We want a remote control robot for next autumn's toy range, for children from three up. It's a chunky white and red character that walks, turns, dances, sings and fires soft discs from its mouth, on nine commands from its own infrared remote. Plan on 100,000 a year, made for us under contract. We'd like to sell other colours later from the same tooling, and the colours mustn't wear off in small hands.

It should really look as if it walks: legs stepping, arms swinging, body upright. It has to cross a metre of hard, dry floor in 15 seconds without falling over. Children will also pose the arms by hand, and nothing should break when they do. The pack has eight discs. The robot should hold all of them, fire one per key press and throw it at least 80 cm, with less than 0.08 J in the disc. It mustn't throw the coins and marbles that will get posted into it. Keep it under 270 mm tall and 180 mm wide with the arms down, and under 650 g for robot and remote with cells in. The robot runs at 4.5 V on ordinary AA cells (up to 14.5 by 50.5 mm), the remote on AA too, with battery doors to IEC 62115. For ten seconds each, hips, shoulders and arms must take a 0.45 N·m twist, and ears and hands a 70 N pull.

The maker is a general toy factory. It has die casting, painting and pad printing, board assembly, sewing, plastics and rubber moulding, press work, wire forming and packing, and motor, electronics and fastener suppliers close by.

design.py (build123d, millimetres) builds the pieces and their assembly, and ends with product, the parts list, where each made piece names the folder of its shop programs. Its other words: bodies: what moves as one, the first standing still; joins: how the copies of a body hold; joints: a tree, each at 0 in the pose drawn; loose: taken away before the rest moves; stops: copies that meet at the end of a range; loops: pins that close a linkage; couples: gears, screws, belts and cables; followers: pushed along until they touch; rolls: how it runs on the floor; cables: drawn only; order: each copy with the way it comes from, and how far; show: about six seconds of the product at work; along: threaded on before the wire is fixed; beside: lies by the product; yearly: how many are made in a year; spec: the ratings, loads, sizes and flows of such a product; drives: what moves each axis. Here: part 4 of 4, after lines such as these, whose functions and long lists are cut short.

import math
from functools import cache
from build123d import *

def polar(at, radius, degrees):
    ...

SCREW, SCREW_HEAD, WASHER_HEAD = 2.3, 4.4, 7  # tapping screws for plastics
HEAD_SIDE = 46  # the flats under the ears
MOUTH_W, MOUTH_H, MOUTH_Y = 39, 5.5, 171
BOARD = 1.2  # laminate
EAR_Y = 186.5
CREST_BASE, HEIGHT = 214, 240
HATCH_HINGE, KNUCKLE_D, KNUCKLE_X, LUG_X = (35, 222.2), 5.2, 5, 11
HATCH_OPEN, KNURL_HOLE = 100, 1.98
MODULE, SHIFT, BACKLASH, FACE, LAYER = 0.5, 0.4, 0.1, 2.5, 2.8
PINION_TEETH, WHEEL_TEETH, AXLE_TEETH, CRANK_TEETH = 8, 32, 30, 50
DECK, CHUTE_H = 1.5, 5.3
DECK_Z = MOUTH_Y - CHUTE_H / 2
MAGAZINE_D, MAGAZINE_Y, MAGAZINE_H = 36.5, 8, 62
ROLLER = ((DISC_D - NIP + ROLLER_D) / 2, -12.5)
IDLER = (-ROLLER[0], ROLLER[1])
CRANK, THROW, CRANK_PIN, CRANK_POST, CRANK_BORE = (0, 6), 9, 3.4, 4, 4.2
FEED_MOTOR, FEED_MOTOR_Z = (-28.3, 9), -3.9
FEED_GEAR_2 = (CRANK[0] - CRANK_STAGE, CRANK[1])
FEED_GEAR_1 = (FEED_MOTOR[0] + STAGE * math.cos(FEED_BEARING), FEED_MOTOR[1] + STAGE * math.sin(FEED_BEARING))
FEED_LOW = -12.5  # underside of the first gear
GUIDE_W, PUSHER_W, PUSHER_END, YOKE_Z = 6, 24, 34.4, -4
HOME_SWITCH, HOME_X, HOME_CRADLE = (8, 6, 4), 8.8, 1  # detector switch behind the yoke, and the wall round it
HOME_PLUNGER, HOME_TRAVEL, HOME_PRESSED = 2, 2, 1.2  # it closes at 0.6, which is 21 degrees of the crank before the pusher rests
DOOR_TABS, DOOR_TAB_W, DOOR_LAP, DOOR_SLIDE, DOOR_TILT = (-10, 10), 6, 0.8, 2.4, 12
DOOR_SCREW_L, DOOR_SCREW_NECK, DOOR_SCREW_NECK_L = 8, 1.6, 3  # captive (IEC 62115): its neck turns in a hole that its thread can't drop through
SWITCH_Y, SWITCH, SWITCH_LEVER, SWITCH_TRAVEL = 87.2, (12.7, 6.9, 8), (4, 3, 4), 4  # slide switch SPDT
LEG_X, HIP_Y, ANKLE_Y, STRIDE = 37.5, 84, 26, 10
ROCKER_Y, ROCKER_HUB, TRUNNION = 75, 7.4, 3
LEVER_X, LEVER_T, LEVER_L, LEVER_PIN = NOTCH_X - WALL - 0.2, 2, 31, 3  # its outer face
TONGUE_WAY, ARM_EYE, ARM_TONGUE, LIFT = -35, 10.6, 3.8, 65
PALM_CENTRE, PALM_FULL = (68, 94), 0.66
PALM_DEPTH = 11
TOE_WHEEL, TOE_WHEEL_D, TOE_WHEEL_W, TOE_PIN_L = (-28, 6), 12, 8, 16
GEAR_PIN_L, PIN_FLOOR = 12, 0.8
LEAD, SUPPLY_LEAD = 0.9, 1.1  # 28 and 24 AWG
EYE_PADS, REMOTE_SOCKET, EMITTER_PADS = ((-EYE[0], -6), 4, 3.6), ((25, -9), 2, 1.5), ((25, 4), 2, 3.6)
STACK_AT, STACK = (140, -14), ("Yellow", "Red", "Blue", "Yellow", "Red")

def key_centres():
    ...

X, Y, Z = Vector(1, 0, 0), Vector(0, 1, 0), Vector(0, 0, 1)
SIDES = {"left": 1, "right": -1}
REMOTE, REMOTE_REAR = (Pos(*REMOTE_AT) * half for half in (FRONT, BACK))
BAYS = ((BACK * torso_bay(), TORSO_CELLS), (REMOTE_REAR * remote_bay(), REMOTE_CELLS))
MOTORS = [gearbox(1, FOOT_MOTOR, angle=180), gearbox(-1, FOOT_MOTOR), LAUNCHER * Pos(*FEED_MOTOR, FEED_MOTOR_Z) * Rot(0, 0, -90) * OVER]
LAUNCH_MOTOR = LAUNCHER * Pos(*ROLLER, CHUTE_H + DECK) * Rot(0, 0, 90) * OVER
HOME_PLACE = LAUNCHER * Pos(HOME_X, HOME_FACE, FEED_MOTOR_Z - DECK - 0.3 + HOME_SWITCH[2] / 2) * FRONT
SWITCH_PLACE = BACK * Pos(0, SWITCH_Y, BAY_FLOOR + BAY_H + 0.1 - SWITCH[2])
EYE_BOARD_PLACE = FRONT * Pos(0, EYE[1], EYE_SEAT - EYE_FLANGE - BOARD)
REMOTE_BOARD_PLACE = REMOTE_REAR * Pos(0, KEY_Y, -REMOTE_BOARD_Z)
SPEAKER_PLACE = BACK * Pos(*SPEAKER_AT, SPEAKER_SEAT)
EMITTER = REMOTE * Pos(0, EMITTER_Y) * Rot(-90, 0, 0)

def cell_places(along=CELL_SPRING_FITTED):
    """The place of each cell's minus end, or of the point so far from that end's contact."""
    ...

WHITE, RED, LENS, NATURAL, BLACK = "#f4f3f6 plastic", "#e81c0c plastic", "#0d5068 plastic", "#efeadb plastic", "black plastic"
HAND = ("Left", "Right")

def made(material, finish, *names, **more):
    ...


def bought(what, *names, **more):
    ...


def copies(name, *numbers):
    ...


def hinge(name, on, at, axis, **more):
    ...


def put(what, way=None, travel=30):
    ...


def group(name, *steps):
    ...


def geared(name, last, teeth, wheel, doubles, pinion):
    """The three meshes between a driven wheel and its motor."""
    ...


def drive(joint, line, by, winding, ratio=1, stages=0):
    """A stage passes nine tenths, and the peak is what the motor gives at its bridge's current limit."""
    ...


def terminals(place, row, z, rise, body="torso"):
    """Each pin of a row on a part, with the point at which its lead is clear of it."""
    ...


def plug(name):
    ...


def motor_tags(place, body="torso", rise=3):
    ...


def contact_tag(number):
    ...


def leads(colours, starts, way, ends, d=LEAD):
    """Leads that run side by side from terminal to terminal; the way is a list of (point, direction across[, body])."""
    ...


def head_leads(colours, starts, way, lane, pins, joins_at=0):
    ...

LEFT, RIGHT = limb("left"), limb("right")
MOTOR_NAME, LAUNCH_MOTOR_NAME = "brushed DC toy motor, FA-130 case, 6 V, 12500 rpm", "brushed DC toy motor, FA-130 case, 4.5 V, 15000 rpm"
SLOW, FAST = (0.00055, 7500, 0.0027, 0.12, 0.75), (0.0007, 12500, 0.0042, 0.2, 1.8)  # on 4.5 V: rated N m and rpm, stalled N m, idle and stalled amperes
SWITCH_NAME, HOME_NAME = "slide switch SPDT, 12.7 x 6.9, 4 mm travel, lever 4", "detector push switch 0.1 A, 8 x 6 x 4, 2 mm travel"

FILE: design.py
FOOT_RATIO, FEED_RATIO = (teeth * WHEEL_TEETH**2 / PINION_TEETH**3 for teeth in (AXLE_TEETH, CRANK_TEETH))
SHOT = 110
STACKED = [f"{colour} disc-{STACK[:k + 1].count(colour)}" for k, colour in enumerate(STACK)]
SWITCH_TAGS = terminals(SWITCH_PLACE, ((0, 0), 3, 4.7), -2.6, -3)
EYE_WAY = [((-13, -16.5, 187.6), Z - X / 2), ((0, -16.5, 188), Z), ((12, -14, 188), Z), ((17.7, -5.6, 188), Z), ((22.4, 3, 188), Z), ((28, 9, 185.5), Y + Z)]
FEED_WAY = [((-37.5, 19, 185.5), Z), ((-31.5, 26, 182.5), Z), ((-22, 28.5, 179.5), Z), ((-12, 30, 177.4), Y), ((0, 30.4, 176.3), Y), ((11, 30, 177.2), Y), ((23, 26, 178.5), Y), ((31, 18, 179.5), Y)]
ROLLER_WAY = [((39, -4, 197), Z), ((36, 6, 193), Z + Y), ((33.4, 13, 184), Y)]
SPEAKER_WAY = [((4, 30.6, 182.6), Z - X), ((10, 29.8, 181.5), Z), ((22, 24.5, 182), Z), ((30, 14, 181.5), Y)]
HOME_WAY = [((11, 31.6, 160.5), X), ((15, 27, 156), X), ((16, 17, 152), X)]
REMOTE_WAY = [(3, 20, -4), (15, 30, -3.8), (19.5, 42, -1), (20, 58, 2), (22.5, 67, 8), (24.5, 73, 8.6)]
DOOR_WAYS = [[list((bay * Pos(*move)).position - bay.position) for move in ((0, DOOR_SLIDE, 0), (0, 0, 15))] for bay, _ in BAYS]
ARM_LEAN = 25  # each arm's fork is slid over its lever's pin, and the shoulder is then swung back into its bearing
ARM_WAY = {"turn": {"at": [0, 0, HIP_Y + LEVER_L], "axis": list(X), "angle": ARM_LEAN}, "path": [[0, *polar((0, 0), 8, 90 + ARM_LEAN)], [0, -60, 0]]}
SPRUNG = ["End contact-1", "Bridge contact-1", "Bridge contact-2", "End contact-3", "Bridge contact-3"]  # the contact at each cell's minus
PILLS = copies("Carbon pill", *range(1, len(key_centres()) + 1))

product = {
    "name": "Infrared disc-firing toy robot with remote",
    "yearly": 100000,
    "pieces": {
        **made("ABS", WHITE, "Back shell", "Chest shell", "Battery door", "Face shell", "Head back", "Remote front", "Remote back", "Remote door",
               *[f"{hand} {part}" for hand in HAND for part in ("arm front", "arm back", "leg outer", "leg inner")]),
        **made("ABS", RED, "Crown", "Ear", "Launcher deck", "Launcher cover", "Hand peg half", "Hand socket half",
               *[f"{hand} {part}" for hand in HAND for part in ("shoulder front", "shoulder back", "foot outer", "foot inner")]),
        **made("ABS", BLACK, "Feed cover", "Motor clamp"),
        **made("ABS", "#707174 plastic", "Key panel"),
        **made("PC", LENS, "Chest lens", "Left eye lens", "Right eye lens"),  # tinted, and clear to infrared
        **made("acetal (POM)", NATURAL, "Pinion", "Double gear", "Axle gear", "Crank gear", "Pusher", "Roller", "Idler", "Rocker", "Leg link", "Arm lever", "Shoulder fork", "Toe wheel", "Drive wheel", "Gearbox case", "Gearbox lid"),
        **made("TPE", "black rubber", "Drive tyre", "Roller tyre"),  # 70 Shore A
        **made("silicone", "#e4e4e6 plastic", "Key mat"),
        **made("cold-heading steel C10C", "zinc steel", "Axle"),
        **made("bolt steel 23MnB4", "zinc steel", "Hinge pin"),
        **made("stainless spring steel 301", "steel", "Hip rod"),
        **made("steel DC01", "nickel", "End contact", "Bridge contact"),
        **made("spring steel", "nickel", "Cell spring"),
        **made("FR4", "green", "Main board", "Eye board", "Remote board"),
        **{f"{name} disc": {"folder": "disc", "material": "foam", "finish": f"{colour} plastic"} for name, colour in (("Yellow", "#fac80a"), ("Blue", "#0a84dc"), ("Red", "#dc1414"))},
        **bought("TAPPING 2.3x8", *[f"{use} screw" for use in ("Torso", "Head", "Feed", "Clamp", "Gearbox", "Foot", "Shin", "Thigh", "Lever", "Shoulder", "Arm", "Remote")]),
        **bought("TAPPING 2.3x6", *[f"{use} screw" for use in ("Main board", "Eye board", "Launcher", "Remote board")]),
        **bought("washer-head tapping screw 2.3 x 6, head 7", "Switch screw", "Ear screw", "Link screw", material="steel", finish="zinc steel", grams=0.45,
                 threads=[{"male": True, "d": SCREW, "pitch": -1, "from": [0, 0, 0], "to": [0, 0, -6]}]),
        **bought("captive tapping screw 2.3 x 8, neck 1.6 x 3", "Door screw", material="steel", finish="zinc steel", grams=0.35,
                 threads=[{"male": True, "d": SCREW, "pitch": -1, "from": [0, 0, -DOOR_SCREW_NECK_L], "to": [0, 0, -DOOR_SCREW_L]}]),
        **{name: {"bought": f"ISO2338 2x{length}"} for name, length in (("Idler pin", 8), ("Feed pin", 10), ("Gear pin", GEAR_PIN_L), ("Toe pin", TOE_PIN_L))},
        **bought("ORING 4.5x1.5", "Friction ring"),
        **bought("ORING 7.5x1.5", "Clutch ring"),
        **bought("ORING 2x1", "Hatch ring"),
        **bought("conductive carbon-silicone keypad pill 4 x 0.5, 100 ohm", "Carbon pill", material="silicone", finish="black rubber", grams=0.008),
        **bought("CELL AA", "Cell"),
        **bought("LED 3", "Status lamp", finish="#3c3c40 plastic"),
        **bought("LED 5", "Infrared lamp", finish="clear"),
        **bought(MOTOR_NAME, "Motor", material="steel", finish="zinc steel", grams=16.6),
        **bought(MOTOR_NAME, "Motor shaft", material="steel", finish="steel", grams=0.27),
        **bought(LAUNCH_MOTOR_NAME, "Launch motor", material="steel", finish="zinc steel", grams=16.6),
        **bought(LAUNCH_MOTOR_NAME, "Launch motor shaft", material="steel", finish="steel", grams=0.27),
        **bought(HOME_NAME, "Home switch", material="pom", finish=BLACK, grams=0.3),
        **bought(HOME_NAME, "Home switch plunger", material="pom", finish=NATURAL, grams=0.03),
        **bought("mylar toy speaker, 28 mm, 5 deep, 32 ohm, 0.25 W", "Speaker", material="zinc steel", finish="zinc steel", grams=5.5),
        **bought(SWITCH_NAME, "Power switch", material="zinc steel", finish="zinc steel", grams=1.54),
        **bought(SWITCH_NAME, "Power switch lever", material="pom", finish=BLACK, grams=0.3),
    },
    "bodies": {
        "torso": ["Back shell-1"], **LEFT["bodies"], **RIGHT["bodies"],
        "rocker": ["Rocker-1", "Hip rod-2"],
        "hatch": ["Crown-1"],
        "roller": ["Launch motor shaft-1", "Roller-1", "Roller tyre-1"],
        "idler": ["Idler-1"],
        "feed crank": ["Crank gear-1"],
        "feed gear 2": ["Double gear-6"],
        "feed gear 1": ["Double gear-5"],
        "feed motor": ["Motor shaft-3", "Pinion-3"],
        "pusher": ["Pusher-1"],
        "home": ["Home switch plunger-1"],
        "shot": ["Red disc-3"],
        "power": ["Power switch lever-1"],
    },
    "joins": [
        *LEFT["joins"], *RIGHT["joins"],
        ["Pinion-3", "Motor shaft-3", "press"], ["Roller-1", "Launch motor shaft-1", "press"], ["Roller tyre-1", "Roller-1", "press"], ["Hinge pin-1", "Head back-1", "press"],
        ["Hip rod-2", "Rocker-1", "press"],  # a light fit that carries nothing: posts in the thighs stop the rod's ends
        ["Left eye lens-1", "Face shell-1", "glue"], ["Right eye lens-1", "Face shell-1", "glue"], ["Chest lens-1", "Chest shell-1", "glue"],
        ["Speaker-1", "Head back-1", "glue"], ["Status lamp-1", "Remote board-1", "solder"],
        *[[f"Cell spring-{n}", plate, "solder"] for n, plate in enumerate(SPRUNG, 1)],
        *[["Key mat-1", pill, "overmould"] for pill in PILLS],
        *[[upper, lower, "rests"] for lower, upper in zip(STACKED, STACKED[1:])],
    ],
    "joints": [
        *LEFT["joints"], *RIGHT["joints"],
        hinge("rocker", "torso", (0, 0, ROCKER_Y), Z),
        hinge("hatch", "torso", (0, *HATCH_HINGE), -X, range=[0, HATCH_OPEN], holds_by=["Hatch ring-1", "Crown-1"]),
        hinge("roller", "torso", (*ROLLER, MOUTH_Y), Z),
        hinge("idler", "torso", (*IDLER, MOUTH_Y), -Z),
        hinge("feed crank", "torso", (*CRANK, DECK_Z + FEED_LOW + 2 * LAYER), Z, after={"shot": SHOT}),
        hinge("feed gear 2", "torso", (*FEED_GEAR_2, DECK_Z + FEED_LOW + LAYER + FACE), Z),
        hinge("feed gear 1", "torso", (*FEED_GEAR_1, DECK_Z + FEED_LOW + FACE), Z),
        hinge("feed motor", "torso", (*FEED_MOTOR, DECK_Z + FEED_MOTOR_Z), Z),
        {"name": "pusher", "type": "slide", "on": "torso", "moves": "pusher", "at": [0, 25, DECK_Z - DECK / 2], "axis": list(-Y), "range": [0, 2 * THROW]},
        {"name": "home", "type": "slide", "on": "torso", "moves": "home", "at": list(HOME_PLACE.position), "axis": list(-Y), "range": [HOME_PRESSED - HOME_TRAVEL, HOME_PRESSED]},
        {"name": "shot", "type": "slide", "on": "torso", "moves": "shot", "at": [0, MAGAZINE_Y, MOUTH_Y], "axis": list(-Y), "range": [0, SHOT], "loose": True},
        {"name": "power", "type": "slide", "on": "torso", "moves": "power", "at": list((SWITCH_PLACE * Pos(0, 0, SWITCH[2])).position), "axis": list(-X), "range": [0, SWITCH_TRAVEL]},
    ],
    "loops": [
        *LEFT["loops"], *RIGHT["loops"],
        {"between": ["pusher", "feed crank"], "type": "slot", "at": [CRANK[0], CRANK[1] + THROW, DECK_Z + YOKE_Z + 1], "axis": list(Z), "along": list(X)},
    ],
    "stops": [*LEFT["stops"], *RIGHT["stops"], {"joint": "hatch", "at": 0, "between": ["Crown-1", "Face shell-1"]}, {"joint": "hatch", "at": HATCH_OPEN, "between": ["Crown-1", "Head back-1"]}],
    "couples": [*LEFT["couples"], *RIGHT["couples"], *geared("feed", "feed crank", CRANK_TEETH, "Crank gear-1", (5, 6), "Pinion-3")],
    "followers": [{"joint": "home", "between": ["Home switch plunger-1", "Pusher-1"], "toward": 1}],
    "drives": [*[drive(f"{name} wheel", name, [f"Motor-{n}", f"Motor shaft-{n}"], SLOW, FOOT_RATIO, 3) for n, name in enumerate(SIDES, 1)],
               drive("feed crank", "feed", ["Motor-3", "Motor shaft-3"], SLOW, FEED_RATIO, 3), drive("roller", "roller", ["Launch motor-1", "Launch motor shaft-1"], FAST)],
    "rolls": {"along": list(-Y), "wheels": [[f"{name} {wheel}", f"{piece}-{n}"] for n, name in enumerate(SIDES, 1) for wheel, piece in (("wheel", "Drive tyre"), ("toe wheel", "Toe wheel"))]},
    "beside": ["Remote front-1", "Remote back-1", *STACKED, "Yellow disc-3", "Blue disc-2"],
    # Robot: 4.5 V from three AA cells, through the 3 A slide switch, two MOSFETs against reversed cells and a resettable fuse of 1.5 A.
    #   It takes 1.3 A at most as it walks and 1.5 A as it fires, and never does both at once.
    #   Each motor has a bridge of a DRV8411 (with dead time; 4 A at the peak) that limits its current: a foot's to 0.51 A, the feed's to 0.36 A, the roller's to 0.91 A.
    #   The controller reads each sense resistor, and stops a motor that has stood at its limit for 0.5 s.
    #   Foot motors: a pair each through the hip. Roller motor, feed motor and speaker (0.14 A, from the voice chip): a pair each through the neck.
    #   Home switch: a pair through the neck, in the feed motor's plug. The crank is braked when it closes, so one press fires one disc.
    #   Eye board: supply, return, the lamps' line and the infrared receiver's signal, through the neck.
    #   Every lead is soldered to its part and has its keyed plug before the part goes in, except the supply's, which are soldered to their tags in the shell.
    # Remote: 3 V from two AA cells of its own, through a MOSFET against reversed cells and a resettable fuse; 0.07 A in pulses through the infrared lamp.
    "cables": [
        *LEFT["cables"], *RIGHT["cables"],
        *leads(["red"], [contact_tag(2)], [((-23, 11.3, 126), X), ((-10, 11, 112), X), ((-2, 11.5, 96), X), ((0, 12.5, 89.5), X)], [SWITCH_TAGS[1]], SUPPLY_LEAD),
        *leads(["red"], [SWITCH_TAGS[2]], [((-3.5, 10, 88), X), ((-1.5, -2, 88.8), X), ((-1, -11.5, 88.4), X), ((-1, -15.3, 92.2), X)], plug("supply")[:1], SUPPLY_LEAD),
        *leads(["black"], [contact_tag(1)], [((22, 11.4, 105.2), X), ((12, 9, 104), X), ((4, 4, 92.5), X), ((1.2, -3, 89), X), ((1, -11.5, 88.4), X), ((1, -15.3, 92.2), X)], plug("supply")[1:], SUPPLY_LEAD),
        *head_leads(["red", "black", "green", "yellow"], terminals(EYE_BOARD_PLACE, EYE_PADS, 0, -5), EYE_WAY, -3, plug("eyes")),
        *head_leads(["white", "white"], [tag[:1] for tag in terminals(SPEAKER_PLACE, ((0, -8.9), 2, 2.7), -3.7, 0)], SPEAKER_WAY, 0, plug("speaker")),
        *head_leads(["red", "blue"], motor_tags(LAUNCH_MOTOR), ROLLER_WAY, 2, plug("roller")),
        *head_leads(["red", "blue"], motor_tags(MOTORS[2]), FEED_WAY, 4, plug("feed")[:2]),
        *head_leads(["green", "black"], terminals(HOME_PLACE, ((0, 0), 2, 3.5), -HOME_SWITCH[1] - 1.6, -1.4), HOME_WAY, 6, plug("feed")[2:], 4),
        *leads(["black", "red"], [contact_tag(3), contact_tag(4)], [((REMOTE_REAR * Pos(*at)).position, X) for at in REMOTE_WAY], terminals(REMOTE_BOARD_PLACE, REMOTE_SOCKET, BOARD + 1, 5)[::-1]),
        *leads(["blue", "red"], terminals(EMITTER, ((0, 0), 2, -2.54), -3.5, -2.5), [((REMOTE_REAR * Pos(*at)).position, Z - X) for at in ((5, 108.5, 3), (19, 97, 6), (24, 91, 6))], terminals(REMOTE_BOARD_PLACE, EMITTER_PADS, BOARD, 3)),
    ],
    "order": [
        *LEFT["order"], *RIGHT["order"],
        group("rocker", put("Rocker-1"), put("Hip rod-2", X, 50)),
        group("legs", put("@left leg"), put("Hip rod-1", -X), put("@rocker", -X), put("@right leg", -X)),  # on a jig that holds both feet
        group("feed train", put("Feed cover-1"), put(["Feed pin-1", "Gear pin-5"], Z, 15), put("Double gear-5", Z, 15), put("Double gear-6", Z, 15), put("Crank gear-1", Z, 15),
              put(["Home switch-1", "Home switch plunger-1"], Z, 10)),
        group("feed motor", put(["Motor-3", "Motor shaft-3"]), put("Pinion-3", -Z, 12)),
        group("roller", put("Roller-1"), put("Roller tyre-1", -Z, 10)),  # the tyre is stretched over a cone onto its hub
        group("magazine", put("Launcher cover-1"), put(["Launch motor-1", "Launch motor shaft-1"], Z), put("@roller", -Z, 12)),
        group("launcher", put("Launcher deck-1"), put("Pusher-1", Y), put("@feed train", -Z, 15), put(copies("Feed screw", 1, 2), -Z, 18), put("Idler pin-1", Z, 10), put("Idler-1", Z, 10), put("@magazine", Z, 15),
              put(copies("Launcher screw", 1, 2, 3, 4), Z, 12), put("@feed motor", Z, 45), put(copies("Motor clamp", 1, 2), Z, 10), put(copies("Clamp screw", 1, 2), Z, 12), put("Red disc-3", Z, 65)),
        *[group(f"{name} ear", put(f"Ear-{n}"), put(copies("Ear screw", 2 * n - 1, 2 * n), X * -SIDES[name], 12)) for n, name in enumerate(SIDES, 1)],
        group("head back", put("Head back-1"), put("Speaker-1", -Y, 50), put("Hinge pin-1", X), put("Hatch ring-1", X, 10), put("Hatch ring-2", -X, 10)),
        group("head", put("Face shell-1"), put(["Left eye lens-1", "Right eye lens-1"], Y, 50), put("Eye board-1", Y), put(copies("Eye board screw", 1, 2), Y, 40), put("@launcher", Y, 45),
              put("@left ear", Y), put("@right ear", Y), put("@head back", Y, 50), put(copies("Head screw", 1, 2, 3, 4), Y, 55), put("Crown-1", Z)),
        group("chest", put("Chest shell-1"), put("Chest lens-1", Y, 45)),
        *[group(f"contact {n}", put(plate), put(f"Cell spring-{n}", (place * Pos(0, 0, 1)).position - place.position, 6)) for n, (plate, place) in enumerate(zip(SPRUNG, cell_places(0)), 1)],
        put("Back shell-1"), *[put(f"@contact {n}", Y, 25) for n in (1, 2, 3)], put("End contact-2", Y, 25),
        put(["Power switch-1", "Power switch lever-1"], -Y, 40), put(copies("Switch screw", 1, 2), -Y, 35),
        put("@legs", -Y, 80), *[{"put": [f"@{name} arm"], **ARM_WAY} for name in SIDES], put("@head", -Y, 80),
        put("Main board-1", -Y), put(copies("Main board screw", 1, 2, 3, 4), -Y), put("@chest", -Y, 60), put(copies("Torso screw", 1, 2, 3, 4), Y, 40),
        put(copies("Cell", 1, 2, 3), Y, 25), {"put": ["Battery door-1"], "path": DOOR_WAYS[0]}, put("Door screw-1", Y, 14),
        group("remote board", put("Remote board-1"), put("Status lamp-1", -Y, 10)),
        group("remote back", put("Remote back-1"), *[put(f"@contact {n}", Y, 25) for n in (4, 5)], put("End contact-4", Y, 25)),
        group("key mat", put("Key mat-1"), put(PILLS, Y, 5)),  # the pills are laid in the mat's mould
        group("remote", put("Remote front-1"), put("Key panel-1", Y, 18), put("@key mat", Y, 18), put("@remote board", Y, 18), put(copies("Remote board screw", 1, 2, 3, 4), Y, 15), put("Infrared lamp-1", Y, 10),
              put("@remote back", Y, 15), put(copies("Remote screw", 1, 2, 3, 4), Y, 25), put(copies("Cell", 4, 5), Y, 25), {"put": ["Remote door-1"], "path": DOOR_WAYS[1]}, put("Door screw-2", Y, 14)),
        put("@remote", Z),
        *[put(name, Z) for name in (*STACKED, "Yellow disc-3", "Blue disc-2")],
    ],
    "show": [
        {"move": {"power": SWITCH_TRAVEL, "left clutch": 0, "right clutch": 0}, "seconds": 0.3},
        {"light": True, "seconds": 0.3},
        {"move": {"left hip": -STRIDE, "roll": 25}, "seconds": 0.5},
        {"move": {"left hip": STRIDE, "roll": 75}, "seconds": 0.8},
        {"move": {"left hip": 0, "roll": 100}, "seconds": 0.5},
        {"move": {"left arm": LIFT, "right clutch": 90}, "seconds": 0.8},
        {"move": {"roller": 720, "feed crank": 90, "shot": THROW + 1.5}, "seconds": 0.4, "steady": True},
        {"move": {"roller": 1440, "idler": 180, "feed crank": 180, "shot": 2 * THROW + 2.5}, "seconds": 0.4, "steady": True},
        {"move": {"roller": 2520, "idler": 900, "feed crank": 360, "shot": SHOT}, "seconds": 0.6, "steady": True},
        {"move": {"hatch": HATCH_OPEN}, "seconds": 0.8},
        {"move": {"hatch": 0, "left arm": 0, "right clutch": 0}, "seconds": 0.8},
    ],
    # The loads are the toy standards' twist and pull on whatever a child can grasp; each lasts ten seconds.
    "spec": {"grams": 560, "volts": 4.5, "size": [None, None, HEIGHT],
             "loads": [*[{"joint": f"left {joint}", "newton_metres": 0.45} for joint in ("hip", "shoulder", "arm")],
                       {"on": "Ear-1", "newtons": 70, "way": list(X), "at": [HEAD_SIDE + 10, 0, EAR_Y]},
                       {"on": "Hand peg half-1", "newtons": 70, "way": list(-Z), "at": [PALM_CENTRE[0], -PALM_DEPTH, PALM_CENTRE[1]]}]},
}
